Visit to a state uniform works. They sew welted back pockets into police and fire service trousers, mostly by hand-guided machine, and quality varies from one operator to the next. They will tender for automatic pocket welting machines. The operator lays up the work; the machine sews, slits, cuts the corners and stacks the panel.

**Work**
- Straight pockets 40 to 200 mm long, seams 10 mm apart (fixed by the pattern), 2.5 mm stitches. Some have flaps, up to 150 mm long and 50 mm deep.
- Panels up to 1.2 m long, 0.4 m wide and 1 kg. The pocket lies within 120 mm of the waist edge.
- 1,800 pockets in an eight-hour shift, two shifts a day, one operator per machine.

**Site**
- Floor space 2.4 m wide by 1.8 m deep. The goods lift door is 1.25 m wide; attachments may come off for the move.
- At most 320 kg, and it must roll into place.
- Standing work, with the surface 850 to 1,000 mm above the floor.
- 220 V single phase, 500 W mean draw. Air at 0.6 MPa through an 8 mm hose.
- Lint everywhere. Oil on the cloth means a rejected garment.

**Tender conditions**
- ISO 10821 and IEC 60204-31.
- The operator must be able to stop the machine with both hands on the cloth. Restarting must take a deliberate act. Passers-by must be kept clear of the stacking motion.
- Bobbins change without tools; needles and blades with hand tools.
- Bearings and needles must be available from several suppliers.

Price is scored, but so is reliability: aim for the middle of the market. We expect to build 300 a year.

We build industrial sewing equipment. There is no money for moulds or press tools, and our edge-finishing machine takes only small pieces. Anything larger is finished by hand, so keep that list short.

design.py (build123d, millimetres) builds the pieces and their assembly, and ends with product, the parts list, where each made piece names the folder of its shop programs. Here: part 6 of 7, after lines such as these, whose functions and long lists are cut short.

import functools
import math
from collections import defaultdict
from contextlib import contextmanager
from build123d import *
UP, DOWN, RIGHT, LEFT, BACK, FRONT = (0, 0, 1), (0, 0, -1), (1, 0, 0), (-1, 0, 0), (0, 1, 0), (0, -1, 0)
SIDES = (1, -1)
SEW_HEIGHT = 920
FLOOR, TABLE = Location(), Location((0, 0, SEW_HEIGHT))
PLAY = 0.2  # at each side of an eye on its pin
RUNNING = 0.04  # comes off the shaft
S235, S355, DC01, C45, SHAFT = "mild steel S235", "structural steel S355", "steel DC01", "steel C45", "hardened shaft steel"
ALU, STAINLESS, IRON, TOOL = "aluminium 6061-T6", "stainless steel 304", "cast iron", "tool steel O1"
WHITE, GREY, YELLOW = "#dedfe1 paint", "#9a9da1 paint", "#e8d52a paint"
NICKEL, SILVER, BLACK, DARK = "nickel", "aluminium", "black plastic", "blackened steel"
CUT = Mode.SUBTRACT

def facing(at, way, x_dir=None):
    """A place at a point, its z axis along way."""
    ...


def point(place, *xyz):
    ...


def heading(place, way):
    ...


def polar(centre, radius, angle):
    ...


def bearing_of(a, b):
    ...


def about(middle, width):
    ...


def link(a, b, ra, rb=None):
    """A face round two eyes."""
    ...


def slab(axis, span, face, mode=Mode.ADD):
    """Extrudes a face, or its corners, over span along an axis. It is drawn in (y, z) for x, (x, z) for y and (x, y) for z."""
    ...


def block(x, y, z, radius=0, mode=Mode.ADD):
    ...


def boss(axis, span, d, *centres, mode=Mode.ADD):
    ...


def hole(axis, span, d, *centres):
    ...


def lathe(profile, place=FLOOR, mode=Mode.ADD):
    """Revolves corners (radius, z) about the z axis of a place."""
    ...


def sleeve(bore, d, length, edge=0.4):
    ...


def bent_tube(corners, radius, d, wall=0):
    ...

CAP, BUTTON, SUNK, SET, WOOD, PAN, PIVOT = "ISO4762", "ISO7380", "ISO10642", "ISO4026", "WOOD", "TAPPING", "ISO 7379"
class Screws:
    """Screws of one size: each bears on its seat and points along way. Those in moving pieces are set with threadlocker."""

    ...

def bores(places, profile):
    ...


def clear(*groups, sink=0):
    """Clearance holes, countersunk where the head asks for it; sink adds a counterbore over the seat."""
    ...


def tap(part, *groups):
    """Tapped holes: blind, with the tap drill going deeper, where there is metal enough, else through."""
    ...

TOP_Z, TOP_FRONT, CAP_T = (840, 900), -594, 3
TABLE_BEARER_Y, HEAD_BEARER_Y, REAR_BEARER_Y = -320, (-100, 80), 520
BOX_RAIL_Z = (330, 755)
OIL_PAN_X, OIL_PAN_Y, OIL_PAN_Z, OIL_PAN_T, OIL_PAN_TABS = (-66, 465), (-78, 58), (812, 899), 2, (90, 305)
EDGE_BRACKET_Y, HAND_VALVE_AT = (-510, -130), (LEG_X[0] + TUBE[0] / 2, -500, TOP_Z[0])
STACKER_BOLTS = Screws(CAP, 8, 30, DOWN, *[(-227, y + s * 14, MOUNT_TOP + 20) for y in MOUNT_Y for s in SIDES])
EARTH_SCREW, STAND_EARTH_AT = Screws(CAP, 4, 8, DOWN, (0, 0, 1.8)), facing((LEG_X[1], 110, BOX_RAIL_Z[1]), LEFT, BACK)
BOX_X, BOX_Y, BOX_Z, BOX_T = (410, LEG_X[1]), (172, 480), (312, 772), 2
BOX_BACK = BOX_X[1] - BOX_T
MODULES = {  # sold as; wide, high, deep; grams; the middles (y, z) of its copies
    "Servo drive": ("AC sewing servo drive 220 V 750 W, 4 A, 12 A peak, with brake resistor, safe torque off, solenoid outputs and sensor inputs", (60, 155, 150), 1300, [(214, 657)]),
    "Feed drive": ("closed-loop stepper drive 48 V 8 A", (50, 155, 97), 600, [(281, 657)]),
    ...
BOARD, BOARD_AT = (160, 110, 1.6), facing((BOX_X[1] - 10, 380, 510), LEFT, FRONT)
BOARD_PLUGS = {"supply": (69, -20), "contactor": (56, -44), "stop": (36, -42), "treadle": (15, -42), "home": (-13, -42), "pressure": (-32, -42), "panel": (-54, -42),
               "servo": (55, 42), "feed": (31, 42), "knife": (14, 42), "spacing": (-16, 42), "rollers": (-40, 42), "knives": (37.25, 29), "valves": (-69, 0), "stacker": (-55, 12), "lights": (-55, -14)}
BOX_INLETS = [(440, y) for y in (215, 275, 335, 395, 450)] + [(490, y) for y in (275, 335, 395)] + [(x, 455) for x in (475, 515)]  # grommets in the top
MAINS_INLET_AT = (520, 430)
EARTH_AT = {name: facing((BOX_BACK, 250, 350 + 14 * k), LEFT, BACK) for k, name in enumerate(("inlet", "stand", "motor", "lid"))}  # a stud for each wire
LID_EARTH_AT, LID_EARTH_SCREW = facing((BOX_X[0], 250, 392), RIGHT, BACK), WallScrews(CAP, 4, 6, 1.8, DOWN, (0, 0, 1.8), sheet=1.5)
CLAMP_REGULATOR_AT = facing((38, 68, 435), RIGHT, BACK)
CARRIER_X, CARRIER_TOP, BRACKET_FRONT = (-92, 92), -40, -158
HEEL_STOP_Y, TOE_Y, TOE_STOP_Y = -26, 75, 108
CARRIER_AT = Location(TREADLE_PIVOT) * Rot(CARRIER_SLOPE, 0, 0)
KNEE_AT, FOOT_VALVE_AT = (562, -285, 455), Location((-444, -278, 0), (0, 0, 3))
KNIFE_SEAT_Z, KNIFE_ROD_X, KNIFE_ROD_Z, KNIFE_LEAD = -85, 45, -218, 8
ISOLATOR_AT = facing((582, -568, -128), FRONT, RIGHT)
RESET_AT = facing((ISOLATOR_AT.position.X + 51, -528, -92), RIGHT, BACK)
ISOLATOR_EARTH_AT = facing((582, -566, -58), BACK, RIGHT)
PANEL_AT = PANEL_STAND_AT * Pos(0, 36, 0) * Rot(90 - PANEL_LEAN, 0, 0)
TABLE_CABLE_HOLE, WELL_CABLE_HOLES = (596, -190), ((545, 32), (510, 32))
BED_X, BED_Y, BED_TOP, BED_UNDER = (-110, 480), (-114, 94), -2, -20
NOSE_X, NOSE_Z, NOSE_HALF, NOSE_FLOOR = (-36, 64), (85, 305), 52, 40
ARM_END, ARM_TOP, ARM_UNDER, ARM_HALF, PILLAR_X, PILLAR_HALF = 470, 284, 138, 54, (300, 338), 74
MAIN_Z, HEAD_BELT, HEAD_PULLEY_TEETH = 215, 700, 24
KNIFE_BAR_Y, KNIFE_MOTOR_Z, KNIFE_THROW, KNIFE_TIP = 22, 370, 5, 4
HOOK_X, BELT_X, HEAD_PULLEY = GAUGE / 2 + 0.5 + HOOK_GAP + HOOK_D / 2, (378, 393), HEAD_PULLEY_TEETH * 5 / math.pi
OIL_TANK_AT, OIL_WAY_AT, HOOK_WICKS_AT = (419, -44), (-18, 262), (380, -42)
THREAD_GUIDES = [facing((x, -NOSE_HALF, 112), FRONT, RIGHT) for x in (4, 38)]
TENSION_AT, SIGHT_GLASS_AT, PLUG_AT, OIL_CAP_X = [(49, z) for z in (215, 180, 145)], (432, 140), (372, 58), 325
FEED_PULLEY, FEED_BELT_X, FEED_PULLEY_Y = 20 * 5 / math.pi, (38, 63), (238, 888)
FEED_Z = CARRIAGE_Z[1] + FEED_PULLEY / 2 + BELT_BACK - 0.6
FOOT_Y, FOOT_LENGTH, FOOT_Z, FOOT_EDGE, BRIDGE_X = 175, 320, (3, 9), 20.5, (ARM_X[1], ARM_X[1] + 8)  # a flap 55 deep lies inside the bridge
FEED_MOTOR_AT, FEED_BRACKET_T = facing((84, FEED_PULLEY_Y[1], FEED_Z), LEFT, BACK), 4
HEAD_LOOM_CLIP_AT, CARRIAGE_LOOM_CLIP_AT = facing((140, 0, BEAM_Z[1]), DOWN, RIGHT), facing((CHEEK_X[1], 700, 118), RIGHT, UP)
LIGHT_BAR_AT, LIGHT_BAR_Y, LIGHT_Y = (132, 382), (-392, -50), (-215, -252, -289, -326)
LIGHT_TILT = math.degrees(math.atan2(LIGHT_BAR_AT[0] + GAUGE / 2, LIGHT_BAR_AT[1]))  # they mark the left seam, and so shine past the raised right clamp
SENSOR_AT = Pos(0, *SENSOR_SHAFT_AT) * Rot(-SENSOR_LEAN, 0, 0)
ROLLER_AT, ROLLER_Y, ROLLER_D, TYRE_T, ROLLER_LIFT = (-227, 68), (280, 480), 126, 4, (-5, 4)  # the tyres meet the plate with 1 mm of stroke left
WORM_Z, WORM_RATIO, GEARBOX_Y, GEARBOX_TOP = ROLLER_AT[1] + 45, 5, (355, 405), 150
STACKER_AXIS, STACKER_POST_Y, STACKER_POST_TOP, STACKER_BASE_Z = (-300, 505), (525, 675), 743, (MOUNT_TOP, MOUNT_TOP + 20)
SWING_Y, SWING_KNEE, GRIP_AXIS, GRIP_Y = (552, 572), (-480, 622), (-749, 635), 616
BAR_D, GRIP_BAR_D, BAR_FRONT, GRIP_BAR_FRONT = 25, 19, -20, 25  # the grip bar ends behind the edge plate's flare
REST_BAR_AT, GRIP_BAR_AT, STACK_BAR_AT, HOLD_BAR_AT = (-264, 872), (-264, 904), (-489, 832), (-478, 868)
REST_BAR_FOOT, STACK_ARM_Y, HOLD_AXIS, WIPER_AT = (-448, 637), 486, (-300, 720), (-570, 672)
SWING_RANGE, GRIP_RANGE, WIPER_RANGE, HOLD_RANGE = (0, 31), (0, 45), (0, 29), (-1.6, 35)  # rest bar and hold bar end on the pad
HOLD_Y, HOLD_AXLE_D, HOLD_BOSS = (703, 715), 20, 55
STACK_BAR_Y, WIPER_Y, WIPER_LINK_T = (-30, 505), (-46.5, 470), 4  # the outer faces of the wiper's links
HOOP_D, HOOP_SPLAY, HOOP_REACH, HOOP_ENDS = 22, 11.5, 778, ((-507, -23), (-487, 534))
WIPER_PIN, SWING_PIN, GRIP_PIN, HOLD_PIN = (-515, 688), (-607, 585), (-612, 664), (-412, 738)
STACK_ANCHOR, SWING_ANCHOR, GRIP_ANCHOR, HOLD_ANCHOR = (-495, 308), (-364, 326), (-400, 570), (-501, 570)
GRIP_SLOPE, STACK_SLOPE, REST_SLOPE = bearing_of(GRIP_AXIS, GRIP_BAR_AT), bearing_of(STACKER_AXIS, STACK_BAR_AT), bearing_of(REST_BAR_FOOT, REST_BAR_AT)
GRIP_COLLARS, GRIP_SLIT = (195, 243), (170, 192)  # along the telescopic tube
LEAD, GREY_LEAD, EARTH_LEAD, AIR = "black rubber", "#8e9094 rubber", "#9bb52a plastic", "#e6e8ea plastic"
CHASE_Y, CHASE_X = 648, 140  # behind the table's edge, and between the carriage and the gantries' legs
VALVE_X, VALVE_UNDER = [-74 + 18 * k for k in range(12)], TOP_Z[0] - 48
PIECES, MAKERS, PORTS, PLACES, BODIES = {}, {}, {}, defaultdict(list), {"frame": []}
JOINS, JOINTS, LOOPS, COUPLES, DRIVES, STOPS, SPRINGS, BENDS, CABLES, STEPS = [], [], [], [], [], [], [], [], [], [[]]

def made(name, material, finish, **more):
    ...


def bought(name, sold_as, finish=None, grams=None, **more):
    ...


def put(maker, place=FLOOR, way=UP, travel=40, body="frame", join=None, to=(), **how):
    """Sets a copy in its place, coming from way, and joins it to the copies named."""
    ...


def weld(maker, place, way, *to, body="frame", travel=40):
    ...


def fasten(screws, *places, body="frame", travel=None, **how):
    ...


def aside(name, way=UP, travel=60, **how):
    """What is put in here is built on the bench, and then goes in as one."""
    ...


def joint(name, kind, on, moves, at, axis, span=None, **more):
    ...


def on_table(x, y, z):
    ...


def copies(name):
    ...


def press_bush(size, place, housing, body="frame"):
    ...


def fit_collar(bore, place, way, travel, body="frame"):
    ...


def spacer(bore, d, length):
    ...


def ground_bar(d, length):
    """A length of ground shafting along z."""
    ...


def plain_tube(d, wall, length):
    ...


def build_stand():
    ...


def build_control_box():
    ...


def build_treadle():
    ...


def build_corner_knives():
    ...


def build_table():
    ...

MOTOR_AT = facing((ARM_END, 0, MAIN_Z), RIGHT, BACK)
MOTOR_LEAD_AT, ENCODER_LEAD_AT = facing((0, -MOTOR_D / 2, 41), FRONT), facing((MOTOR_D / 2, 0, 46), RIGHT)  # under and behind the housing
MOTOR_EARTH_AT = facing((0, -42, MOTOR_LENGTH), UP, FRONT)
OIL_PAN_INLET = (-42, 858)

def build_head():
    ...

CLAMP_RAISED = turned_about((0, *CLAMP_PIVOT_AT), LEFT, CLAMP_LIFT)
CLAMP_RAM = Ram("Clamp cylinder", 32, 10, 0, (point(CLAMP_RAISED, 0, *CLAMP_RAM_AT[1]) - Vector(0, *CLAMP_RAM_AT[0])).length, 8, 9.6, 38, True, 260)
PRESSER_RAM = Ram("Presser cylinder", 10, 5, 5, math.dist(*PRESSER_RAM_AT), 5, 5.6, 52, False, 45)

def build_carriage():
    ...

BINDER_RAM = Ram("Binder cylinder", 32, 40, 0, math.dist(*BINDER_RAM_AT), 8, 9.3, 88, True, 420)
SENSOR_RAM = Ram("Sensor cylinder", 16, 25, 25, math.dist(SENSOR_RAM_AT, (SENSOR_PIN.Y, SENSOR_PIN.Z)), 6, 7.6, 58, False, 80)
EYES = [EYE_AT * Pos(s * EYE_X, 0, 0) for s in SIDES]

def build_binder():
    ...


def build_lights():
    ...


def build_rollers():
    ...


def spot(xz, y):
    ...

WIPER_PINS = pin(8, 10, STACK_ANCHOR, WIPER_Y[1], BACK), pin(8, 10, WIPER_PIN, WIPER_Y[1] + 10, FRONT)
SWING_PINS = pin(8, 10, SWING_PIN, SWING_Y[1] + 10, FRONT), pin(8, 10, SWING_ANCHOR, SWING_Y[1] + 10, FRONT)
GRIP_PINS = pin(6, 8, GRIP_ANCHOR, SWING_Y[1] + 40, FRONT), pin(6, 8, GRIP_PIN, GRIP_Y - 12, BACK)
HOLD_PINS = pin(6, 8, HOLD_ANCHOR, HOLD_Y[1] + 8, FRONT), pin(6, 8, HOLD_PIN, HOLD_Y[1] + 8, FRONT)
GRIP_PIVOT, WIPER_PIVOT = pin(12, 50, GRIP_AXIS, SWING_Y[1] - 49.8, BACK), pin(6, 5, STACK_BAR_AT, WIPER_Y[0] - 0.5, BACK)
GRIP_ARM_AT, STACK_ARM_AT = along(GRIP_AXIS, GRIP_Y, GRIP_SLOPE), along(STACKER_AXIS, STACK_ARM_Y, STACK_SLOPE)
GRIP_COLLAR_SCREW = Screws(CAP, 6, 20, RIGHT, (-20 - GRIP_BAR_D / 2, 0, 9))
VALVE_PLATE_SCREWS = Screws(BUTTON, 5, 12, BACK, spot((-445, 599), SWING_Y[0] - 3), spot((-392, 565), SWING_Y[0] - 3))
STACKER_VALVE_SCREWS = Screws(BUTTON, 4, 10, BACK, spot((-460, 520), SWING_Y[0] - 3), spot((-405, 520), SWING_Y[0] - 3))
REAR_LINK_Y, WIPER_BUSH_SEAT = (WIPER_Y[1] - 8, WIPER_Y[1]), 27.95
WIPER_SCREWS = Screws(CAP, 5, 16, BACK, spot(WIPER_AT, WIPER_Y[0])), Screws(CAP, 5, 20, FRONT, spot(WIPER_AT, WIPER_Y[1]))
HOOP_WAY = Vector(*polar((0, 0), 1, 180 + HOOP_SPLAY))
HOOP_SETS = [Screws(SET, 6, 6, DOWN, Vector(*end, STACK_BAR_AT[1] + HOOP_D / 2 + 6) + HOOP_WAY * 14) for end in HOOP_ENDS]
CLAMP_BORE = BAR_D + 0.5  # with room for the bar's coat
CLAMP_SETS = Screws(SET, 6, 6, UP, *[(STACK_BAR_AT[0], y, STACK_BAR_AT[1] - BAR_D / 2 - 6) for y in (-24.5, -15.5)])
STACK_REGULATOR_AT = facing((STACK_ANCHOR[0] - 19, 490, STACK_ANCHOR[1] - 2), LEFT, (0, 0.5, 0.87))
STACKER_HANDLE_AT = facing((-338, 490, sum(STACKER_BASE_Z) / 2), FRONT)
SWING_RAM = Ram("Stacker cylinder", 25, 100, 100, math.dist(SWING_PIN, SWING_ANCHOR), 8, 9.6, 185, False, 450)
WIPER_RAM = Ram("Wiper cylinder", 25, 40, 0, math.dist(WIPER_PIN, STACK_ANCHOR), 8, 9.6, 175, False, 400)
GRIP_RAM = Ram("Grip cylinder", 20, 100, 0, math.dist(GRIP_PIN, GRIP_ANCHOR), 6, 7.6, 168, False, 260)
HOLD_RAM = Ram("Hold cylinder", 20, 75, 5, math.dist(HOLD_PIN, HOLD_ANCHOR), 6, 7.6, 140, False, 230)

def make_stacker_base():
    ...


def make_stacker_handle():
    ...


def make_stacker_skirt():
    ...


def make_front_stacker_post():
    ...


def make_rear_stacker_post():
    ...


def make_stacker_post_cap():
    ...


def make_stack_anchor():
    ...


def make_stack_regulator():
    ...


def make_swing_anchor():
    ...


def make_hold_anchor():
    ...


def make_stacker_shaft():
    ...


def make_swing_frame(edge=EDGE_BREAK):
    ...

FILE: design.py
@made("Swing hub", S235, WHITE)
def make_swing_hub():
    return spacer(20, 32, 99)


@made("Pivot boss", S235, WHITE)
def make_pivot_boss():
    return spacer(16, 32, 49.6)


@made("Hold boss", S235, WHITE)
def make_hold_boss():
    return spacer(HOLD_AXLE_D + 4, 32, HOLD_BOSS)


@made("Stack hub", S235, WHITE)
def make_stack_hub():
    return spacer(16.5, 32, 30)


@made("Grip hub", S235, WHITE)
def make_grip_hub():
    with BuildPart() as p:
        lathe([(0, 0), (15.5, 0), (16, 0.5), (16, 65), (15, 66), (0, 66)])
        tap(p, Screws(PIVOT, 12, 50, DOWN, (0, 0, 50)).at(Rot(180, 0, 0)))
    return p.part


REST_BAR = [spot(REST_BAR_FOOT, sum(SWING_Y) / 2), spot(REST_BAR_AT, sum(SWING_Y) / 2), spot(REST_BAR_AT, BAR_FRONT)]
GRIP_BAR = [spot(polar(GRIP_AXIS, 150, GRIP_SLOPE), GRIP_Y), spot(GRIP_BAR_AT, GRIP_Y), spot(GRIP_BAR_AT, GRIP_BAR_FRONT)]


@made("Rest bar", S355, WHITE)
def make_rest_bar():
    with BuildPart() as p:
        bent_tube(REST_BAR, 60, BAR_D, 2)
    return p.part


@made("Grip bar", STAINLESS, "chrome")
def make_grip_bar():
    with BuildPart() as p:
        bent_tube(GRIP_BAR, 75, GRIP_BAR_D, 1.5)
    return p.part


def coped_tube(length, wall):
    """A tube along z, its foot shaped to a 32 mm hub on the y axis."""
    with BuildPart() as p:
        boss("z", (11, length), BAR_D)
        hole("z", (0, length), BAR_D - 2 * wall)
        hole("y", about(0, 40), 32)
    return p.part


@made("Grip arm", S235, WHITE)
def make_grip_arm():
    with BuildPart() as p:
        add(coped_tube(GRIP_COLLARS[1] + 22, 2.9))
        hole("x", (-BAR_D, 0), 6.6, *[(0, z + 9) for z in GRIP_COLLARS])
        slab("y", (-BAR_D, 0), link(*[(0, z) for z in GRIP_SLIT], 1.5), CUT)  # shows how far the bar is in
    return p.part


@made("Grip collar", S235, WHITE)
def make_grip_collar():
    with BuildPart() as p:
        sleeve(BAR_D + 0.2, 38, 18)
        hole("x", (-20, 0), 6, (0, 9))  # M6
    return p.part


def lug_on(place, y, low, high, tip):
    """Corners of a lug welded along a tube from low to high; y picks the tube's side."""
    ends = [point(place, y * BAR_D / 2, 0, z) for z in (low, high)]
    return [(end.X, end.Z) for end in ends] + tip


@made("Grip lug", S235, WHITE)
def make_grip_lug():
    with BuildPart() as p:
        slab("y", about(GRIP_Y, 8), lug_on(GRIP_ARM_AT, 1, 118, 150, [(*polar(GRIP_PIN, 14, GRIP_SLOPE - 45), 9), (*polar(GRIP_PIN, 14, GRIP_SLOPE - 135), 9)]))
        tap(p, GRIP_PINS[1])
    return p.part


@made("Grip anchor", S235, WHITE)
def make_grip_anchor():
    with BuildPart() as p:
        lathe([(0, 0), (8, 0), (8, 31.5), (7.5, 32), (0, 32)])
        tap(p, Screws(PIVOT, 6, 8, DOWN, (0, 0, 40)))
    return p.part


@made("Valve plate", S235, "#b9bcc0 paint")
def make_valve_plate():
    y = (SWING_Y[0] - 3, SWING_Y[0])
    with BuildPart() as p:
        slab("y", y, [(-532, 575, 8), (-498, 503, 8), (-376, 498, 6), (-374, 566, 6), (-445, 614, 8), (-500, 600, 10)])
        hole("y", y, 30, (-497, 556))
        clear(VALVE_PLATE_SCREWS, STACKER_VALVE_SCREWS)
    return p.part


@bought("Stacker valves", "manifold with four 5/2 solenoid valves, 24 V 1 W each", "dark grey plastic", 420, threads=STACKER_VALVE_SCREWS.threads(3))
def make_stacker_valves():
    with BuildPart() as p:
        block((-470, -395), (SWING_Y[0], SWING_Y[0] + 16), (505, 535))
        for k in range(4):
            block(about(-459.5 + 18 * k, 16), (SWING_Y[0] + 16, SWING_Y[0] + 62), (505, 535), 1.5)
        tap(p, STACKER_VALVE_SCREWS)
    return p.part


STACK_HEAD_Z = about(STACK_BAR_AT[1], 34)
STACK_ARM_LENGTH = math.dist(STACKER_AXIS, STACK_BAR_AT)


@made("Stack arm", S355, WHITE)
def make_stack_arm():
    with BuildPart() as p:
        add(coped_tube(STACK_ARM_LENGTH - 6, 4))
        hole("y", about(0, 40), BAR_D, (0, STACK_ARM_LENGTH))
    return p.part


def hoop_socket(k):
    """The face that an end of the hoop enters, as a function that gives its corner in plan at any y, and that socket's place."""
    mouth = Vector(*HOOP_ENDS[k]) + HOOP_WAY * 28
    skew = math.tan(math.radians(HOOP_SPLAY))
    return lambda y: (mouth.X - (y - mouth.Y) * skew, y), facing((*HOOP_ENDS[k], STACK_BAR_AT[1]), HOOP_WAY)


@made("Stack head", S235, WHITE)
def make_stack_head():
    """It shuts the stack bar's end, and holds the hoop; the rest bar passes beside it."""
    (edge, socket), x, y = hoop_socket(1), STACK_BAR_AT[0] + BAR_D / 2, STACK_BAR_Y[1]
    with BuildPart() as p:
        slab("z", STACK_HEAD_Z, [(*edge(y), 3), (x, y), (x, 548, 6), (*edge(548), 3)])
        bores([socket], [(HOOP_D / 2 + 0.2, 29), (HOOP_D / 2 + 0.2, 0)])
        tap(p, HOOP_SETS[1])
    return p.part


@made("Hoop clamp", ALU, SILVER)
def make_hoop_clamp():
    (edge, socket), x, front = hoop_socket(0), STACK_BAR_AT[0] + CLAMP_BORE / 2 + 4, WIPER_Y[0] + WIPER_LINK_T + 0.5
    with BuildPart() as p:
        slab("z", (STACK_BAR_AT[1] - 21, STACK_HEAD_Z[1]), [(*edge(front), 2), (x, front, 2), (x, -9, 2), (*edge(-9), 2)])
        hole("y", (STACK_BAR_Y[0], -9), CLAMP_BORE, STACK_BAR_AT)
        bores([socket], [(HOOP_D / 2 + 0.2, 29), (HOOP_D / 2 + 0.2, 0)])
        tap(p, HOOP_SETS[0], CLAMP_SETS, WIPER_PIVOT)
    return p.part


@made("Stack bar", S355, WHITE)
def make_stack_bar():
    return plain_tube(BAR_D, 2, STACK_BAR_Y[1] - STACK_BAR_Y[0])


@bought("Stack bar pad", "foam rubber sleeve 24 x 38 x 450", "#4a4a50 foam", 60, material="foam")
def make_stack_bar_pad():
    return plain_tube(38, 7, 450)


HOOP_FAR = Vector(*HOOP_ENDS[0]).dot(HOOP_WAY) + HOOP_REACH
HOOP = [Vector(*end, STACK_BAR_AT[1]) + HOOP_WAY * (out * (HOOP_FAR - Vector(*end).dot(HOOP_WAY))) for end, out in zip((HOOP_ENDS[0],) * 2 + (HOOP_ENDS[1],) * 2, (0, 1, 1, 0))]


@made("Hoop", S355, YELLOW)
def make_hoop():
    """The fixed rail that keeps people out of the stacker's sweep."""
    with BuildPart() as p:
        bent_tube(HOOP, 55, HOOP_D, 1.5)
    return p.part


@made("Rear wiper link", STAINLESS, "stainless steel")
def make_rear_wiper_link():
    tail = polar(WIPER_AT, 125, bearing_of(WIPER_AT, WIPER_PIN))
    with BuildPart() as p:
        slab("y", REAR_LINK_Y, link(STACK_BAR_AT, WIPER_AT, 9))
        slab("y", REAR_LINK_Y, link(WIPER_AT, tail, 10))
        boss("y", REAR_LINK_Y, 35, STACK_BAR_AT)
        hole("y", REAR_LINK_Y, WIPER_BUSH_SEAT, STACK_BAR_AT)
        slab("y", REAR_LINK_Y, link(polar(WIPER_PIN, 22, bearing_of(WIPER_AT, WIPER_PIN)), tail, 3.3), CUT)
        clear(WIPER_SCREWS[1])
        tap(p, WIPER_PINS[1])
    return p.part


@bought("Wiper bush", "polymer plain bearing 25 x 28 x 8, for a coated tube", "#d9c98a plastic", 2, material="acetal (POM)")
def make_wiper_bush():
    return spacer(BAR_D + 0.3, 28, 8)


@made("Front wiper link", STAINLESS, "stainless steel")
def make_front_wiper_link():
    y, elbow = (WIPER_Y[0], WIPER_Y[0] + WIPER_LINK_T), (-530, 738)
    with BuildPart() as p:
        slab("y", y, link(elbow, STACK_BAR_AT, 10))
        slab("y", y, link(WIPER_AT, elbow, 10))
        clear(WIPER_PIVOT, WIPER_SCREWS[0])
    return p.part


@made("Wiper rod", STAINLESS, "chrome")
def make_wiper_rod():
    with BuildPart() as p:
        boss("y", (WIPER_Y[0] + WIPER_LINK_T, REAR_LINK_Y[0]), 12, WIPER_AT)
        tap(p, *WIPER_SCREWS)
    return p.part

@made("Hold arm", S355, WHITE)
def make_hold_arm():
    with BuildPart() as p:
        slab("y", HOLD_Y, link(HOLD_AXIS, HOLD_BAR_AT, 19))
        slab("y", HOLD_Y, link(polar(HOLD_AXIS, 105, bearing_of(HOLD_AXIS, HOLD_BAR_AT)), HOLD_PIN, 13, 10))
        hole("y", HOLD_Y, BAR_D + 0.2, HOLD_BAR_AT)
        hole("y", HOLD_Y, HOLD_AXLE_D + 0.2, HOLD_AXIS)
        tap(p, HOLD_PINS[1])
    return p.part


HOLD_AXLE_Y = (HOLD_Y[0] - HOLD_BOSS - 12, HOLD_Y[1])


@made("Hold axle", S355, "steel")
def make_hold_axle():
    return ground_bar(HOLD_AXLE_D - RUNNING, HOLD_AXLE_Y[1] - HOLD_AXLE_Y[0])


@made("Hold bar", S355, WHITE)
def make_hold_bar():
    return plain_tube(BAR_D, 2, HOLD_Y[1] + 50)


def on_axis(xz, y, way=BACK):
    return facing(spot(xz, y), way, UP)


def build_stacker():
    """The swing carries the hanging piece to the padded stack bar and pinches it there. The grip bar throws its upper half over, the wiper shakes it down, and the hold bar keeps the pile."""
    with aside("stacker", LEFT, 300):
        base = put(make_stacker_base)
        weld(make_stacker_skirt, FLOOR, DOWN, base)
        posts = [weld(maker, FLOOR, UP, base) for maker in (make_front_stacker_post, make_rear_stacker_post)]
        for post, y in zip(posts, STACKER_POST_Y):
            weld(make_stacker_post_cap, Pos(STACKER_AXIS[0], y, STACKER_POST_TOP), UP, post)
        weld(make_stack_anchor, FLOOR, FRONT, posts[0])
        weld(make_swing_anchor, FLOOR, UP, base)
        weld(make_hold_anchor, FLOOR, BACK, posts[1])
        hold_boss_y = HOLD_Y[0] - PLAY - HOLD_BOSS
        hold_boss = weld(make_hold_boss, on_axis(HOLD_AXIS, hold_boss_y), BACK, posts[1], travel=60)
        arm = weld(make_stack_arm, STACK_ARM_AT, heading(STACK_ARM_AT, UP), weld(make_stack_hub, on_axis(STACKER_AXIS, 470), FRONT, posts[0]))
        bar = weld(make_stack_bar, on_axis(STACK_BAR_AT, STACK_BAR_Y[0]), heading(STACK_ARM_AT, UP), arm)
        weld(make_stack_head, FLOOR, UP, bar)
        for y, way in ((hold_boss_y + 20, FRONT), (hold_boss_y + HOLD_BOSS - 20, BACK)):
            press_bush((HOLD_AXLE_D, HOLD_AXLE_D + 4, 20), on_axis(HOLD_AXIS, y, way), hold_boss)

        with aside("swing frame", path=[(0, 0, 100), (-450, 0, 0)]):
            frame = put(make_swing_frame, body="swing")
            hub = weld(make_swing_hub, on_axis(STACKER_AXIS, 550.5), BACK, frame, body="swing")
            boss_for_grip = weld(make_pivot_boss, on_axis(GRIP_AXIS, SWING_Y[1] - 49.6), FRONT, frame, body="swing")
            weld(make_rest_bar, FLOOR, REST_BAR[1] - REST_BAR[0], frame, body="swing")
            weld(make_grip_anchor, on_axis(GRIP_ANCHOR, SWING_Y[1]), BACK, frame, body="swing")
            press_bush((16, 20, 30), on_axis(STACKER_AXIS, 580.5, FRONT), hub, "swing")
            press_bush((16, 20, 30), on_axis(STACKER_AXIS, 619.5), hub, "swing")
            press_bush((12, 16, 49.6), on_axis(GRIP_AXIS, SWING_Y[1], FRONT), boss_for_grip, "swing")
            put(make_valve_plate, FLOOR, FRONT, body="swing")
            fasten(VALVE_PLATE_SCREWS, body="swing")
        with aside("grip", UP, 80):
            hub = put(make_grip_hub, on_axis(GRIP_AXIS, SWING_Y[1] + PLAY), body="grip")
            outward = heading(GRIP_ARM_AT, UP)
            arm = weld(make_grip_arm, GRIP_ARM_AT, outward, hub, body="grip")
            weld(make_grip_lug, FLOOR, heading(GRIP_ARM_AT, RIGHT), arm, body="grip")
            collars = [GRIP_ARM_AT * Pos(0, 0, z) for z in GRIP_COLLARS]
            for place in collars:
                weld(make_grip_collar, place, outward, arm, body="grip", travel=80)
            put(make_grip_bar, FLOOR, outward, 125, "grip")
            fasten(GRIP_COLLAR_SCREW, *collars, body="grip")
        fasten(GRIP_PIVOT, body="grip")

        with aside("rear wiper link", FRONT, 520):
            rear_link = put(make_rear_wiper_link, body="wiper")
            put(make_wiper_bush, on_axis(STACK_BAR_AT, REAR_LINK_Y[0]), FRONT, 10, "wiper", "press", [rear_link])
        put(make_stack_bar_pad, on_axis(STACK_BAR_AT, 4), FRONT, 500, join="press", to=[bar])
        put(make_hoop_clamp, FLOOR, FRONT)
        fasten(CLAMP_SETS)
        put(make_hoop, FLOOR, HOOP_WAY)
        for screws in HOOP_SETS:
            fasten(screws)
        put(make_front_wiper_link, FLOOR, FRONT, body="wiper")
        fasten(WIPER_PIVOT)
        put(make_wiper_rod, FLOOR, DOWN, body="wiper")
        for screws in WIPER_SCREWS:
            fasten(screws, body="wiper")
        put(make_stacker_shaft, on_axis(STACKER_AXIS, 458), BACK, 260)
        fit_collar(16, on_axis(STACKER_AXIS, 469.8, FRONT) * Rot(0, 0, 180), FRONT, 20)
        fit_collar(16, on_axis(STACKER_AXIS, 700) * Rot(0, 0, 180), BACK, 20)

        with aside("hold bar", BACK, 80):  # the bars' ends stay open, and are deburred
            arm = put(make_hold_arm, body="hold bar")
            weld(make_hold_bar, on_axis(HOLD_BAR_AT, -50), FRONT, arm, body="hold bar")
            weld(make_hold_axle, on_axis(HOLD_AXIS, HOLD_AXLE_Y[0]), FRONT, arm, body="hold bar")
        fit_collar(HOLD_AXLE_D, on_axis(HOLD_AXIS, hold_boss_y - PLAY, FRONT), FRONT, 20, "hold bar")

        opened = {"hold bar": HOLD_RANGE[1]}
        joint("hold bar", "hinge", "frame", "hold bar", spot(HOLD_AXIS, 677), BACK, HOLD_RANGE)
        joint("stacker swing", "hinge", "frame", "swing", spot(STACKER_AXIS, 600), FRONT, SWING_RANGE, after=opened)
        joint("stacker grip", "hinge", "swing", "grip", spot(GRIP_AXIS, 548), FRONT, GRIP_RANGE, after={**opened, "stacker swing": SWING_RANGE[1]})
        joint("wiper", "hinge", "frame", "wiper", spot(STACK_BAR_AT, sum(REAR_LINK_Y) / 2), BACK, WIPER_RANGE)
        for ram, name, ends, y, bodies, axis_at, pins, axis, speed, way in (
                (SWING_RAM, "stacker swing", (SWING_PIN, SWING_ANCHOR), SWING_Y[1] + 5, ("swing", "frame"), STACKER_AXIS, SWING_PINS, BACK, 60, BACK),
                (GRIP_RAM, "stacker grip", (GRIP_ANCHOR, GRIP_PIN), GRIP_Y - 8, ("swing", "grip"), GRIP_AXIS, GRIP_PINS, BACK, 120, (-0.3, 0, -1)),
                (WIPER_RAM, "wiper", (STACK_ANCHOR, WIPER_PIN), WIPER_Y[1] + 5, ("frame", "wiper"), STACK_BAR_AT, WIPER_PINS, FRONT, 120, (-1, 0, -0.2)),
                (HOLD_RAM, "hold bar", (HOLD_ANCHOR, HOLD_PIN), HOLD_Y[1] + 4, ("frame", "hold bar"), HOLD_AXIS, HOLD_PINS, FRONT, 90, BACK)):
            ram.fit(name, *[spot(end, y) for end in ends], axis, *bodies, spot(axis_at, y), speed, way)
            for screws, body in zip(pins, bodies):
                fasten(screws, body=body)
        put(make_stacker_valves, FLOOR, BACK, body="swing")
        fasten(STACKER_VALVE_SCREWS, body="swing")
    fasten(STACKER_BOLTS)
    put(make_stack_regulator, STACK_REGULATOR_AT, LEFT, 10)
    put(make_stacker_handle, STACKER_HANDLE_AT, FRONT, 15)


# ---------------------------------------------------------------- leads and air lines


def cable(d, finish, *route, bend=None):
    """A lead along a route with rounded corners. A point lies on the frame, or is (body, point); one with a direction is kept as it is."""
    stops = [(stop[0], Vector(stop[1]), *map(Vector, stop[2:])) if isinstance(tuple(stop)[0], str) else ("frame", Vector(stop)) for stop in route]
    runs, through = [b[1] - a[1] for a, b in zip(stops, stops[1:])], []
    for k, (body, here, *way) in enumerate(stops):
        if way or k in (0, len(runs)):
            marks = [(here, way[0] if way else runs[min(k, len(runs) - 1)].normalized())]
        else:
            room = [runs[n].length / (1 if n in (0, len(runs) - 1) else 2) for n in (k - 1, k)]
            leg = min(*room, (bend or 4 * d) * max(0.6, math.tan(math.radians(runs[k - 1].get_angle(runs[k])) / 2)))
            marks = [(here + run.normalized() * s * leg, run.normalized()) for run, s in ((runs[k - 1], -1), (runs[k], 1))]
        through += [[body, *mark] for mark in marks if not through or (mark[0] - through[-1][1]).length > 1]
    CABLES.append({"d": d, "finish": finish, "through": through})


def on(body, *points):
    return [(body, at) for at in points]


def into(port, stub=18):
    """The last two points of a tube that ends in a cylinder's fitting."""
    body, at, way = port
    return on(body, at + way * stub, at)


def terminal(name, y=0, z=0, copy=0):
    _, size, _, middles = MODULES[name]
    return Vector(BOX_BACK - size[2], middles[copy][0] + y, middles[copy][1] + z)


def plug(name):
    return point(BOARD_AT, *BOARD_PLUGS[name], BOARD[2] + 7)


def from_stud(lug):
    return [lug, (lug.X, 292, lug.Z), (560, 292, lug.Z)]


def wire_box():
    """Each run stands out from its terminal to a lane of its own."""
    inlet, earths = Vector(*MAINS_INLET_AT, BOX_Z[0] + 24), {name: point(place, 14, 0, 3) for name, place in EARTH_AT.items()}
    runs = [(5, 510, terminal("Circuit breaker", 0, -15), terminal("Mains filter", 8, -15)), (5, 515, terminal("Mains filter", -8, -15), terminal("Contactor", 8, -15)),
            (5, 500, terminal("Mains filter", -8, 15), terminal("Control supply", 6, -45)), (5, 478, terminal("Contactor", -8, -15), terminal("Motor supply", 0, -75)),
            (5, 425, terminal("Contactor", -8, 0), terminal("Servo drive", -15, -45)), (3, 482, terminal("Safety relay", 0, -24), terminal("Contactor", 8, 15)),
            (3, 512, plug("contactor"), terminal("Safety relay", 0, -30)), (3, 505, plug("stop"), terminal("Safety relay", 0, -18)), (3, 458, terminal("Safety relay", 0, -12), terminal("Servo drive", 15, -30)),
            (4, 470, terminal("Control supply", 6, 0), plug("supply")), (4, 484, terminal("Motor supply", 0, 60), terminal("Feed drive", -10, -45)),
            (4, 452, plug("servo"), terminal("Servo drive", 15, -45)), (3, 505, plug("feed"), terminal("Feed drive", 10, -45))]
    for k, name in enumerate(("knife", "spacing", "rollers")):
        runs += [(3, 478 - 7 * k, terminal("Motor supply", 0, 45 - 15 * k), terminal("Stepper drive", -6, -32, k)), (3, 528, plug(name), terminal("Stepper drive", 6, -32, k))]
    for d, lane, a, b in runs:
        cable(d, GREY_LEAD, a, (lane, a.Y, a.Z), (lane, b.Y, b.Z), b)
    cable(3, EARTH_LEAD, *from_stud(earths["inlet"]), (512, 292, 346), inlet + Vector(0, -9, 12), inlet + Vector(0, -9, 0))
    cable(3, EARTH_LEAD, *from_stud(earths["lid"]), (500, 292, 340), (440, 292, 340), (413, 292, 392), point(LID_EARTH_AT, 14, 0, 3))  # long enough to set the lid down
    return inlet, earths


def out_of_box(start, inlet, side, height):
    """From a terminal up through one half of a grommet."""
    x, y = Vector(*BOX_INLETS[inlet]).X, BOX_INLETS[inlet][1] + 3.6 * side
    return [start, (x, start.Y, start.Z), (x, y, max(start.Z + 45, BOX_Z[1] - 55)), (x, y, height)]


def run_leads():
    (inlet, earths), isolator = wire_box(), point(TABLE * ISOLATOR_AT, 0, 0, -62)
    (wx, wy), (wx2, _) = WELL_CABLE_HOLES
    cable(7, LEAD, inlet, inlet + Vector(0, 0, 45), (490, 440, 470), (490, 398.6, 690), (490, 398.6, 805), (592, 150, 805), (592, -400, isolator.Z), isolator + Vector(10, 0, 0))
    cable(7, LEAD, *out_of_box(terminal("Circuit breaker", 0, 15), 7, -1, 814), (572, 150, 814), (572, -400, isolator.Z), isolator + Vector(-10, 0, 0))
    for d, side, z, gland, depth, way in ((6, 1, 0, MOTOR_LEAD_AT, 15, [(511, 0, 1020)]), (4, -1, 25, ENCODER_LEAD_AT, 28, [(530, 92, 1070), (516, 92, SEW_HEIGHT + MAIN_Z)])):  # servo: power and encoder
        cable(d, LEAD, *out_of_box(terminal("Servo drive", 0, z), 0, side, 800 + z), (wx + 3.6 * side, wy, 800 + z), (wx + 3.6 * side, wy, 965), *way, point(TABLE * MOTOR_AT * gland, 0, 0, -depth))
    for side, name, ends in ((1, "stand", [(596, 200, 796), (612, 150, 790), (617, 150, BOX_RAIL_Z[1]), point(STAND_EARTH_AT, 14, 0, 3)]),
                             (-1, "motor", [(wx, 150, 812), (wx, wy + 5.2, 812), (wx, wy + 5.2, 940), (533, 0, 1040), point(TABLE * MOTOR_AT * MOTOR_EARTH_AT, 14, 0, 3)])):
        cable(3, EARTH_LEAD, *from_stud(earths[name]), (515, 292, 358 - 4 * side), (515, 462, 358 - 4 * side), *out_of_box(Vector(515, 462, 640), 9, side, 796 + 8 * (1 - side))[2:], *ends)
    cable(3, EARTH_LEAD, *[isolator + Vector(at) for at in ((0, 0, 18), (0, 56, 18), (10, 56, 56), (22, 10, 84))], (604, -548, SEW_HEIGHT - 44), (606, -561, SEW_HEIGHT - 58), point(TABLE * ISOLATOR_EARTH_AT, 14, 0, 3))
    button = point(TABLE * RESET_AT, 0, 0, -22)
    for s in about(0, 2):  # out to the reset button, and back
        cable(2, GREY_LEAD, terminal("Safety relay", 0, 24 + 3 * s), (475 + s, 440, 696 + 3 * s), (475 + s, 449.8, 740), (475 + s, 449.8, 822 + s), (604, 150, 822 + s), (604, -400, 822 + s),
              *[at + Vector(0, 0, 2 * s) for at in (Vector(596, -490, button.Z), Vector(596, button.Y, button.Z), button)])
    front = -NOSE_HALF - 5  # tension release and thread monitors, from the servo drive
    cable(3, GREY_LEAD, *out_of_box(terminal("Servo drive", 0, 45), 0, 0, 840)[:2], (440, 209.8, 740), (440, 209.8, 828), (wx2, 112, 828), (wx2, wy - 5.2, 828), (wx2, wy - 5.2, 950), (486, 112, 1040), (150, 94, 1120), (90, 70, 1030), (78, 0, 1018), (74, front, 1030))
    for x, z in TENSION_AT:
        for height in about(SEW_HEIGHT + z, 3):  # both ends of its coil
            cable(1.5, GREY_LEAD, (74, front, 1030), (74, front, height), (x + 11, front, height))
    for x, _, z in ((TABLE * place).position for place in THREAD_GUIDES):
        cable(2, GREY_LEAD, (74, front, 1030), (66, front + 2, z - 15.5), (x, front + 2, z - 15.5), (x, front + 3, z - 3.5))
    cable(3, GREY_LEAD, *out_of_box(plug("knives"), 8, -1, 836), (wx2, 120, 832), (wx2, wy + 5.2, 832), (wx2, wy + 5.2, 965), (484, 104, 1060), (150, 86, 1165), (70, 112, 1205), (43, 70, 1240), (43, KNIFE_BAR_Y + 6, 1240))
    knife_plug = Vector(150, 470, 705)
    cable(5, GREY_LEAD, *out_of_box(plug("knives"), 8, 1, 792), (470, 505, 792), (400, 505, 735), knife_plug)
    cable(3, GREY_LEAD, knife_plug, (90, 478, 735), (-15, 476, 735), (-15, 476, SEW_HEIGHT + KNIFE_ROD_Z + 6))
    cable(3, GREY_LEAD, knife_plug, (120, 400, 745), (120, 122, 745), (60, 122, 748), (33, 122, 748))
    cable(3, GREY_LEAD, ("frame", knife_plug, FRONT), ("frame", (150, 375, 700), (0, -1, 0.3)), ("knife slider", (75, 327, 748), LEFT), ("knife slider", (33, 327, 748)))
    for d, side, start, ends in ((6, 1, terminal("Stepper drive", 0, 0, 0), [(490, 88, 1060), (150, 78, 1165), (80, 115, 1200), (80, 115, 1290), (80, 50.5, 1290)]),
                                 (6, -1, plug("lights"), [(490, 96, 1050), (170, 88, 1160), (160, 84, 1222), (158, 20, 1235), (158, -110, 1262)])):
        cable(d, LEAD, *out_of_box(start, 6, side, 826 + 4 * side), (wx2 + 3.6 * side, wy, 826 + 4 * side), (wx2 + 3.6 * side, wy, 965), *ends)
    for k, y in enumerate(LIGHT_Y):
        lamp = TABLE * Pos(LIGHT_BAR_AT[0], y, LIGHT_BAR_AT[1]) * Rot(0, LIGHT_TILT, 0)
        cable(3, LEAD, (158, -110, 1262), (158, -140, 1262 + 3 * k), point(lamp, 34, 20, -42), point(lamp, 26, 0, -44), point(lamp, 7.5, 0, -44))
    lamp = TABLE * Pos(LIGHT_BAR_AT[0], -415, LIGHT_BAR_AT[1]) * Rot(0, LIGHT_TILT, 0)
    cable(3, LEAD, (158, -110, 1262), (170, -160, 1275), point(lamp, 42, 0, -6), point(lamp, 21, 0, -6))
    for eye in EYES:
        at = TABLE * SENSOR_AT * eye * Pos(0, 15, -26)
        cable(2.5, LEAD, (158, -110, 1262), (150, -128, 1250), (at.position.X + 10, -100, 1246), *on("flap sensors", point(at, 0, 45, 22), point(at, 0, 18, 0), at.position))
    rear = FEED_PULLEY_Y[1]
    cable(7, LEAD, *out_of_box(terminal("Feed drive", 0, 0), 1, 1, 805), (440, rear, 805), (300, rear, 805), (300, rear, SEW_HEIGHT + FEED_Z), point(TABLE * FEED_MOTOR_AT, 0, 0, -118))
    cable(4, GREY_LEAD, *out_of_box(plug("home"), 2, 1, 815), (450, rear - 14, 815), (315, rear - 14, 815), (315, 872, 1175), (-38, 872, 1175), (-38, 860, 1152), (-38, 860, 1134))
    cable(6, LEAD, *out_of_box(terminal("Stepper drive", 0, 0, 1), 5, 1, 800), (470, 130, 800), (470, 130, 740), (180, 50, 680), (135, 45, 430), (60, 40, 300), (-70, 60, 330), (-75, 72, 702), (-28.5, 72, 702), bend=45)
    cable(6, LEAD, *out_of_box(terminal("Stepper drive", 0, 0, 2), 4, 1, 824), (462, CHASE_Y, 824), (462, CHASE_Y, 875), (CHASE_X + 22, CHASE_Y, 875), (CHASE_X + 22, CHASE_Y, 1130),
          (CHASE_X + 22, 275, 1130), (CHASE_X + 22, 275, 1215), (140, 350, 1215), (60, 352, 1232), (-125, 366, 1240), (-225, 372, 1200), *on("roller lift", (-300, 380, 1110), (-300, 380, SEW_HEIGHT + WORM_Z + 28)))
    socket = point(TABLE * PANEL_AT, 72, 30, 2)
    cable(6, GREY_LEAD, *out_of_box(plug("panel"), 5, -1, 808), (540, 150, 790), (540, -190, 790), (TABLE_CABLE_HOLE[0], -190, 835), (*TABLE_CABLE_HOLE, 952), socket - heading(PANEL_AT, UP) * 45, socket)
    sensor = point(CARRIER_AT, CARRIER_X[0] + 15, TOE_Y, CARRIER_TOP + 12)
    cable(4, GREY_LEAD, *out_of_box(plug("treadle"), 1, -1, 832), (436, 135, 812), (436, 120, 740), (150, 20, 690), (112, 20, 432), (60, 20, 315), (-130, 10, 275), (-40, -55, 200), (-20, -55, 80), (-20, -180, 75), sensor + Vector(70, 0, 0), sensor, bend=45)
    cable(5, GREY_LEAD, *out_of_box(terminal("Safety relay", 0, 12), 2, -1, 806), (530, 140, 806), (598, -232, 720), (603, -245, 545), (665, -250, 485), (682, -250, 415), (625, -255, 390), (610, -262, 425), (KNEE_AT[0] + 17, -262, 425), bend=40)
    cable(7, GREY_LEAD, *out_of_box(plug("valves"), 3, 1, 800), (440, 520, 800), (440, 520, 745), (200, 440, 745), (124, 440, 810), (124, 502, 810))
    cable(4, GREY_LEAD, *out_of_box(plug("pressure"), 4, -1, 798), (480, 515, 798), (520, 515, 678), (546, 515, 678))
    cable(6, GREY_LEAD, *out_of_box(plug("stacker"), 3, -1, 812), (428, 575, 812), (428, 575, 745), *[Vector(at) + Vector(-9, 0, 7) for at in STACKER_HOSE[:-1]], ("swing", Vector(STACKER_HOSE[-1]) + Vector(22, 0, 0), UP), bend=90)


STACKER_HOSE = [(-130, 610, 700), (-90, 590, 610), (-10, 570, 470), (62, 570, 330), (0, 590, 225), (-130, 612, 250), (-260, 612, 345), (-385, 606, 400), (-455, 560, 425), (-455, 560, 505)]


def outlet(valve, port, drop=22):
    x, y = VALVE_X[valve], REAR_BEARER_Y + 6 + 24 * port
    return [(x, y, VALVE_UNDER), (x, y, VALVE_UNDER - drop)]


def run_air_lines():
    cable(8, LEAD, (586, 545, 678), (586, 600, 678), (VALVE_X[11], 600, 700), (VALVE_X[11], 540, 735), (VALVE_X[11], 540, VALVE_UNDER))
    valve = Vector(HAND_VALVE_AT) - Vector(0, 0, 54)
    coil = [("frame", (*polar((659, -305), 18, 90 * k), 570 - 3.9 * k), (*polar((0, 0), 18, 90 * k + 90), -2.5)) for k in range(41)]  # it feeds the lint blower
    cable(6, LEAD, (572, 545, 665), (572, 590, 665), (685, 590, 690), (685, -300, 720), (677, -345, 640), (677, -335, 580), *coil, (677, -245, 402), (770, -270, 525), (770, -320, 640), (700, -330, 790), (630, -330, 834),
          (-152, -330, 834), (-152, -440, 825), valve + Vector(0, 30, 25), valve + Vector(0, 9, 25))
    pan = Vector(OIL_PAN_X[0], *OIL_PAN_INLET)
    cable(4, LEAD, valve, valve + Vector(0, 0, -22), valve + Vector(32, 20, -15), (-152, -440, 812), (-152, pan.Y, 812), (-110, pan.Y, pan.Z + 4), pan + Vector(22, 0, 4), (-46, -20, 893))
    for k, port in enumerate(PORTS["bobbin thread trimmer"]):
        shift = Vector(0, 5 * k - 2.5, -2.5)
        cable(4, AIR, *outlet(8, k, 56), (-110 - 6 * k, 560, 736), (-110 - 6 * k, 130, 815), (-110 - 6 * k, pan.Y + shift.Y, 825), pan + Vector(-30, 0, 0) + shift, pan + Vector(25, 0, 0) + shift, *into(port, 40))
    for finish, s in ((LEAD, 1), (GREY_LEAD, -1)):  # to the clamps' regulator and back
        port, y = point(CLAMP_REGULATOR_AT, 10 * s, -23, 18), REAR_BEARER_Y + 8 * s
        cable(6, finish, (150, y, TOP_Z[0] - 7), (178 + 4 * s, y, TOP_Z[0] - 7), (178 + 4 * s, 470, 735), (180 + 4 * s, 70, 690), (150 + 7 * s, 62, 410), (118, port.Y, 295 - 10 * s), (port.X, port.Y, 345), port, bend=45)
    # Oil: from the cap to the tank and its gauge, and by wicks in tubes to the needle drive and the hooks
    tank, nose = on_table(*OIL_TANK_AT, BED_TOP + 180), on_table(NOSE_FLOOR, *OIL_WAY_AT)
    cable(8, AIR, on_table(OIL_CAP_X, 0, ARM_TOP - 8), on_table(OIL_CAP_X, -10, 255), on_table(365, -42, 250), tank + Vector(0, 0, 45), tank)
    cable(3.5, AIR, tank + Vector(6, -11.5, -62), on_table(SIGHT_GLASS_AT[0], -62, 126), on_table(SIGHT_GLASS_AT[0], -62, SIGHT_GLASS_AT[1]), on_table(SIGHT_GLASS_AT[0], -PILLAR_HALF, SIGHT_GLASS_AT[1]))
    cable(3.5, AIR, tank + Vector(-8, 0, 0), tank + Vector(-8, 0, 25), on_table(350, -30, 232), nose + Vector(230, -6, -22), nose + Vector(50, 0, 0), nose + Vector(-13, 0, 0))
    for side in SIDES:
        x, y = HOOK_WICKS_AT[0] + 1.2 * side, HOOK_WICKS_AT[1]
        cable(2.4, AIR, tank + Vector(-13, 0, -150), on_table(x, y, 28), on_table(x, y, -30 - 3 * side), on_table(side * HOOK_X + 40, y - 4, -30 - 3 * side), on_table(side * HOOK_X, -52, -34), on_table(side * HOOK_X, -39, -34))
    # Corner knives
    for port, z in enumerate((760, 810)):
        cable(4, AIR, *outlet(10, port, 30), (106 + 6 * port, 470, 762 + 2 * port), (106 + 6 * port, 400, z), (106 + 6 * port, 122, z), (33, 122, z))
        cable(4, AIR, *outlet(9, port, 45 + 8 * port), ("frame", (90, 470, 747 - 8 * port), FRONT), ("frame", (140, 375, 715), (0, -1, 0.3)), ("knife slider", (75, 327, z), LEFT), ("knife slider", (33, 327, z)))
    # One loom of eight tubes goes to the head; each loom is drawn from one valve only
    joint_box = Vector(CHASE_X, 262, 1225)
    cable(14, LEAD, *outlet(7, 1, 60), (CHASE_X, CHASE_Y, 732), (CHASE_X, CHASE_Y, 1128), (CHASE_X, 262, 1128), joint_box, bend=55)
    for k, port in enumerate(PORTS["binder"]):
        cable(4, AIR, joint_box, joint_box + Vector(0, 0, 30), (60, 235 - 12 * k, 1262), (-12, 200 - 20 * k, 1275), (-30, 190 - 35 * k, 1322), (-80, port[1].Y + 4, 1322), *into(port, 30), bend=35)
    for k, port in enumerate(PORTS["flap sensors"]):
        cable(4, AIR, joint_box, joint_box + Vector(0, 0, 25), (122 + 5 * k, 200, 1245), (122 + 5 * k, -40, 1225), (116, -245, 1222 - 36 * k), *into(port, 30))
    for k, port in enumerate(PORTS["needle thread trimmer"]):
        cable(4, AIR, joint_box, joint_box + Vector(0, 0, 25), (128 + 5 * k, 170, 1235), (118, 150, 1120), (50, 100 + 6 * k, 1040), *into(port, 30))
    for k, z in enumerate((1112, 1142)):  # the roller lifter: up, and down
        x = -285 + 8 * k
        cable(4, LEAD, joint_box, joint_box + Vector(0, 0, 35), (40, 290 - 5 * k, 1262), (-150, 298 - 5 * k, 1262), (x, 322 - 5 * k, 1190), (x, 332, z), (ROLLER_AT[0] - 26, 332, z))
    # Another of twelve tubes rolls with the carriage
    fan = Vector(CHASE_X - 35, 675, SEW_HEIGHT + CARRIAGE_LOOM_CLIP_AT.position.Z)
    cable(16, LEAD, *outlet(3, 1, 70), (60, CHASE_Y + 60, 722), (165, CHASE_Y + 60, 810), (165, CHASE_Y + 60, 955), (245, 445, 935), (fan.X, 425, 935), ("frame", (fan.X, 560, 935), BACK),
          ("frame", (fan.X, 760, 935), BACK), ("carriage", (fan.X, 812, 987), UP), ("carriage", (fan.X, 760, fan.Z), FRONT), ("carriage", fan), bend=65)
    for side, name in zip(SIDES, ("right", "left")):
        clamp, raised, start = f"{name} clamp", TABLE * CLAMP_RAISED, on("carriage", fan, fan + Vector(0, -28, 0), (78, 640, 1018))
        for port in PORTS[clamp]:
            cable(4, AIR, *start, ("carriage", (port[1].X + 16, 632, port[1].Z)), *into(port, 20))
        for k, port in enumerate(PORTS[f"{name} flap presser"]):
            cable(4, AIR, *start, ("carriage", (side * 12, 632, 1000)), *on(clamp, point(raised, side * 14, 605, 24 - 5 * k), point(raised, side * 21, 440, 18 - 5 * k)), *into(port, 17))
        for x, port in ((80, 96), (85, 108)):
            cable(4, AIR, *start, ("carriage", (side * 66, 622, 1005)), *on(clamp, point(raised, side * x, 605, 52), point(raised, side * x, 520, 40), point(raised, side * x, 300, 36), point(raised, side * port, 235, 20), point(raised, side * port, FOOT_Y + 21, 20)))
    # Stacker
    cable(10, LEAD, (-100, REAR_BEARER_Y, TOP_Z[0] - 7), (-135, REAR_BEARER_Y, TOP_Z[0] - 7), (-135, 560, 760), *STACKER_HOSE[:-1], ("swing", STACKER_HOSE[-1], UP), bend=90)
    for k, (name, detour) in enumerate((("stacker swing", [(-515, 635, 400), (-610, 625, 350), (-610, 615, 470)]), ("stacker grip", [(-450, 660, 560), (-425, 665, 700)]),
                                        ("wiper", [(-480, 630, 440), (-560, 540, 430)]), ("hold bar", [(-450, 672, 520), (-540, 692, 555)]))):
        for n, port in enumerate(PORTS[name]):
            tip = Vector(-459.5 + 18 * k, SWING_Y[0] + 62, 513 + 14 * n)
            cable(6 - 2 * bool(k), GREY_LEAD if k else LEAD, *on("swing", tip, tip + Vector(0, 32, 0), *[Vector(at) + Vector(0, 6 * n, 0) for at in detour]), *into(port, 28), bend=45)
    regulator = point(STACK_REGULATOR_AT, 0, 0, 15)
    for s, x, detour in ((1, -470, [(-530, 540, 420)]), (-1, -395, [(-545, 470, 410), (-540, 550, 445)])):  # air for the foot valve, and its signal back
        cable(4, GREY_LEAD, regulator + Vector(0, 9 * s, 0), regulator + Vector(0, 30 * s, 0), *detour, *on("swing", (x - 22 * s, 560, 480), (x - 22 * s, 560, 520), (x, 560, 520)))
    heel = point(FOOT_VALVE_AT, 0, 72, 40)
    for finish, s in ((LEAD, 1), (GREY_LEAD, -1)):
        shift = Vector(2.3 * s, 0, 0)
        floor = [Vector(at) + shift for at in ((-645, 445, 185), (-560, 400, 70), (-454, 368, 2.5), (-380, 224, 2.5), (-365, 71, 2.5), (-430, -67, 2.5), (-448, -150, 40))]
        cable(4, finish, point(STACK_REGULATOR_AT, 0, 2.3 * s, 62), (-605, 502 + 2.3 * s, 345), (-685 + 22 * s, 485, 310), *floor, heel + shift, bend=150)


if __name__ == "__main__":
    build_stand()
    build_control_box()
    build_treadle()
    build_corner_knives()
    build_table()
    build_head()
    build_carriage()
    build_binder()
    build_lights()
    build_rollers()
    build_stacker()
    run_leads()
    run_air_lines()

    assembly = Compound(children=[
        *copies("Low rail"),  # Low rail
        *copies("Front cross rail"),  # Front cross rail
        *copies("Rear cross rail"),  # Rear cross rail
        *copies("Low rail cap"),  # Low rail cap
        *copies("Castor pad"),  # Castor pad
        *copies("Left leg"),  # Left leg
        *copies("Left post"),  # Left post
        *copies("Right leg"),  # Right leg
        *copies("Right post"),  # Right post
        *copies("Left top rail"),  # Left top rail
        *copies("Right top rail"),  # Right top rail
        *copies("Outrigger"),  # Outrigger
        *copies("Top rail cap"),  # Top rail cap
        *copies("Table bearer"),  # Table bearer
        *copies("Front head bearer"),  # Front head bearer
        *copies("Rear head bearer"),  # Rear head bearer
        *copies("Rear bearer"),  # Rear bearer
        *copies("Gantry bearer"),  # Gantry bearer
        *copies("Box rail"),  # Box rail
        *copies("Stacker mount"),  # Stacker mount
        *copies("Stacker pad"),  # Stacker pad
        *copies("Rivet nut M6"),  # Rivet nut M6
        *copies("Rivet nut M5"),  # Rivet nut M5
        *copies("Castor fork"),  # Castor fork
        *copies("Castor wheel"),  # Castor wheel
        *copies("Door"),  # Door
        *copies("Button screw M5x12"),  # Button screw M5x12
        *copies("Levelling foot"),  # Levelling foot
        *copies("Nut M12"),  # Nut M12
        *copies("Control box"),  # Control box
        *copies("Clinch nut"),  # Clinch nut
        *copies("Standoff"),  # Standoff
        *copies("Cap screw M6x10"),  # Cap screw M6x10
        *copies("Grommet"),  # Grommet
        *copies("Mains inlet"),  # Mains inlet
        *copies("Servo drive"),  # Servo drive
        *copies("Cap screw M4x8"),  # Cap screw M4x8
        *copies("Feed drive"),  # Feed drive
        *copies("Stepper drive"),  # Stepper drive
        *copies("Safety relay"),  # Safety relay
        *copies("Motor supply"),  # Motor supply
        *copies("Control supply"),  # Control supply
        *copies("Contactor"),  # Contactor
        *copies("Mains filter"),  # Mains filter
        *copies("Circuit breaker"),  # Circuit breaker
        *copies("Control board"),  # Control board
        *copies("Earth lock washer"),  # Earth lock washer
        *copies("Earth lug"),  # Earth lug
        *copies("Cap screw M4x6"),  # Cap screw M4x6
        *copies("Control box lid"),  # Control box lid
        *copies("Button screw M4x6"),  # Button screw M4x6
        *copies("Valve manifold"),  # Valve manifold
        *copies("Cap screw M5x25"),  # Cap screw M5x25
        *copies("Filter regulator"),  # Filter regulator
        *copies("Cap screw M5x16"),  # Cap screw M5x16
        *copies("Air bracket"),  # Air bracket
        *copies("Clamp regulator"),  # Clamp regulator
        *copies("Cap screw M4x10"),  # Cap screw M4x10
        *copies("Treadle bracket"),  # Treadle bracket
        *copies("Cap screw M6x16"),  # Cap screw M6x16
        *copies("Treadle carrier"),  # Treadle carrier
        *copies("Treadle foot"),  # Treadle foot
        *copies("Treadle yoke"),  # Treadle yoke
        *copies("Cap screw M5x10"),  # Cap screw M5x10
        *copies("Treadle ear"),  # Treadle ear
        *copies("Heel stop"),  # Heel stop
        *copies("Toe stop"),  # Toe stop
        *copies("Treadle sensor"),  # Treadle sensor
        *copies("Spring seat"),  # Spring seat
        *copies("Treadle spring"),  # Treadle spring
        *copies("Treadle"),  # Treadle
        *copies("Spring pin"),  # Spring pin
        *copies("Treadle mat"),  # Treadle mat
        *copies("Shoulder screw 6x6"),  # Shoulder screw 6x6
        *copies("Nut M5"),  # Nut M5
        *copies("Knee rod"),  # Knee rod
        *copies("Knee flange"),  # Knee flange
        *copies("Knee switch"),  # Knee switch
        *copies("Cap screw M6x20"),  # Cap screw M6x20
        *copies("Foot valve"),  # Foot valve
        *copies("Foot valve pedal"),  # Foot valve pedal
        *copies("Knife front plate"),  # Knife front plate
        *copies("Spacing motor stator"),  # Spacing motor stator
        *copies("Spacing motor rotor"),  # Spacing motor rotor
        *copies("Cap screw M4x16"),  # Cap screw M4x16
        *copies("Knife lifter body"),  # Knife lifter body
        *copies("Knife lifter plate"),  # Knife lifter plate
        *copies("Knife block"),  # Knife block
        *copies("Cap screw M4x18"),  # Cap screw M4x18
        *copies("Corner blade"),  # Corner blade
        *copies("Button screw M3x6"),  # Button screw M3x6
        *copies("Left corner blade"),  # Left corner blade
        *copies("Cap screw M5x35"),  # Cap screw M5x35
        *copies("Knife guide rod"),  # Knife guide rod
        *copies("Set collar 12"),  # Set collar 12
        *copies("Set screw M5x5"),  # Set screw M5x5
        *copies("Knife slider"),  # Knife slider
        *copies("Bush 12x16x30"),  # Bush 12x16x30
        *copies("Lead screw nut"),  # Lead screw nut
        *copies("Cap screw M4x12"),  # Cap screw M4x12
        *copies("Knife rear plate"),  # Knife rear plate
        *copies("Bush 10.1x14x10"),  # Bush 10.1x14x10
        *copies("Spacing sensor"),  # Spacing sensor
        *copies("Knife shim"),  # Knife shim
        *copies("Cap screw M6x25"),  # Cap screw M6x25
        *copies("Table"),  # Table
        *copies("Pan screw 4.2x16"),  # Pan screw 4.2x16
        *copies("Shelf"),  # Shelf
        *copies("Shelf trim"),  # Shelf trim
        *copies("Isolator bracket"),  # Isolator bracket
        *copies("Isolator"),  # Isolator
        *copies("Isolator handle"),  # Isolator handle
        *copies("Isolator enclosure"),  # Isolator enclosure
        *copies("Reset button"),  # Reset button
        *copies("Hand valve"),  # Hand valve
        *copies("Well cover"),  # Well cover
        *copies("Panel stand"),  # Panel stand
        *copies("Touch panel"),  # Touch panel
        *copies("Touch screen"),  # Touch screen
        *copies("Head bed"),  # Head bed
        *copies("Lid magnet"),  # Lid magnet
        *copies("Hook saddle"),  # Hook saddle
        *copies("Bearing 688 outer ring"),  # Bearing 688 outer ring
        *copies("Bearing 688 inner ring"),  # Bearing 688 inner ring
        *copies("Hook bearing spacer"),  # Hook bearing spacer
        *copies("Hook bearing sleeve"),  # Hook bearing sleeve
        *copies("Opener shim"),  # Opener shim
        *copies("Bush 12x16x10"),  # Bush 12x16x10
        *copies("Hook"),  # Hook
        *copies("Case opener"),  # Case opener
        *copies("Shoulder screw 5x20"),  # Shoulder screw 5x20
        *copies("Bobbin case"),  # Bobbin case
        *copies("Bobbin"),  # Bobbin
        *copies("Bevel pinion"),  # Bevel pinion
        *copies("Set screw M4x5"),  # Set screw M4x5
        *copies("Cap screw M5x20"),  # Cap screw M5x20
        *copies("Throat plate"),  # Throat plate
        *copies("Trimmer cylinder body"),  # Trimmer cylinder body
        *copies("Trimmer cylinder rod"),  # Trimmer cylinder rod
        *copies("Bobbin thread clamp"),  # Bobbin thread clamp
        *copies("Bobbin thread knife"),  # Bobbin thread knife
        *copies("Countersunk screw M3x12"),  # Countersunk screw M3x12
        *copies("Cap screw M3x16"),  # Cap screw M3x16
        *copies("Countersunk screw M4x10"),  # Countersunk screw M4x10
        *copies("Dowel"),  # Dowel
        *copies("Diamond pin"),  # Diamond pin
        *copies("Oil tank"),  # Oil tank
        *copies("Head arm"),  # Head arm
        *copies("Bush 8x12x30"),  # Bush 8x12x30
        *copies("Bush 8x12x50"),  # Bush 8x12x50
        *copies("Bearing 6202 outer ring"),  # Bearing 6202 outer ring
        *copies("Bearing 6202 inner ring"),  # Bearing 6202 inner ring
        *copies("Cap screw M8x30"),  # Cap screw M8x30
        *copies("Upper pulley"),  # Upper pulley
        *copies("Set screw M5x6"),  # Set screw M5x6
        *copies("Lower pulley"),  # Lower pulley
        *copies("Head belt"),  # Head belt
        *copies("Main shaft"),  # Main shaft
        *copies("Bevel wheel"),  # Bevel wheel
        *copies("Lower shaft"),  # Lower shaft
        *copies("Bearing 6001 outer ring"),  # Bearing 6001 outer ring
        *copies("Bearing 6001 inner ring"),  # Bearing 6001 inner ring
        *copies("Gear case"),  # Gear case
        *copies("Cap screw M3x10"),  # Cap screw M3x10
        *copies("Belt tensioner"),  # Belt tensioner
        *copies("Belt idler"),  # Belt idler
        *copies("Shoulder screw 8x20"),  # Shoulder screw 8x20
        *copies("Set screw M6x20"),  # Set screw M6x20
        *copies("Servo rotor"),  # Servo rotor
        *copies("Encoder ring"),  # Encoder ring
        *copies("Set screw M4x8"),  # Set screw M4x8
        *copies("Motor housing"),  # Motor housing
        *copies("Encoder head"),  # Encoder head
        *copies("Servo stator"),  # Servo stator
        *copies("Motor gland"),  # Motor gland
        *copies("Encoder gland"),  # Encoder gland
        *copies("Cap screw M4x60"),  # Cap screw M4x60
        *copies("Handwheel"),  # Handwheel
        *copies("Crank"),  # Crank
        *copies("Set screw M6x8"),  # Set screw M6x8
        *copies("Take-up lever"),  # Take-up lever
        *copies("Bush 8x11x6"),  # Bush 8x11x6
        *copies("Take-up post"),  # Take-up post
        *copies("Take-up link"),  # Take-up link
        *copies("Button screw M5x35"),  # Button screw M5x35
        *copies("Shoulder screw 5x5"),  # Shoulder screw 5x5
        *copies("Connecting rod"),  # Connecting rod
        *copies("Needle bearing"),  # Needle bearing
        *copies("Bush 8x11x8"),  # Bush 8x11x8
        *copies("Inner ring 5x8x16"),  # Inner ring 5x8x16
        *copies("Button screw M5x25"),  # Button screw M5x25
        *copies("Bar stud"),  # Bar stud
        *copies("Needle bar"),  # Needle bar
        *copies("Set screw M6x6"),  # Set screw M6x6
        *copies("Needle holder"),  # Needle holder
        *copies("Set screw M3x3"),  # Set screw M3x3
        *copies("Needle"),  # Needle
        *copies("Knife motor bracket"),  # Knife motor bracket
        *copies("Cap screw M5x12"),  # Cap screw M5x12
        *copies("Knife sensor"),  # Knife sensor
        *copies("Knife motor stator"),  # Knife motor stator
        *copies("Knife motor rotor"),  # Knife motor rotor
        *copies("Eccentric"),  # Eccentric
        *copies("Set screw M5x12"),  # Set screw M5x12
        *copies("Inner ring 5x8x10"),  # Inner ring 5x8x10
        *copies("Button screw M5x20"),  # Button screw M5x20
        *copies("Knife bar"),  # Knife bar
        *copies("Knife holder"),  # Knife holder
        *copies("Centre knife"),  # Centre knife
        *copies("Knife motor cover"),  # Knife motor cover
        *copies("Button screw M4x8"),  # Button screw M4x8
        *copies("Trimmer spacer"),  # Trimmer spacer
        *copies("Counter knife"),  # Counter knife
        *copies("Trimmer shim"),  # Trimmer shim
        *copies("Needle thread catcher"),  # Needle thread catcher
        *copies("Needle thread clamp"),  # Needle thread clamp
        *copies("Cap screw M4x30"),  # Cap screw M4x30
        *copies("Take-up guard"),  # Take-up guard
        *copies("Thread guide"),  # Thread guide
        *copies("Face plate"),  # Face plate
        *copies("Thread tensioner"),  # Thread tensioner
        *copies("Oil sight glass"),  # Oil sight glass
        *copies("Pillar plug"),  # Pillar plug
        *copies("Oil cap"),  # Oil cap
        *copies("Cap screw M8x16"),  # Cap screw M8x16
        *copies("Oil pan"),  # Oil pan
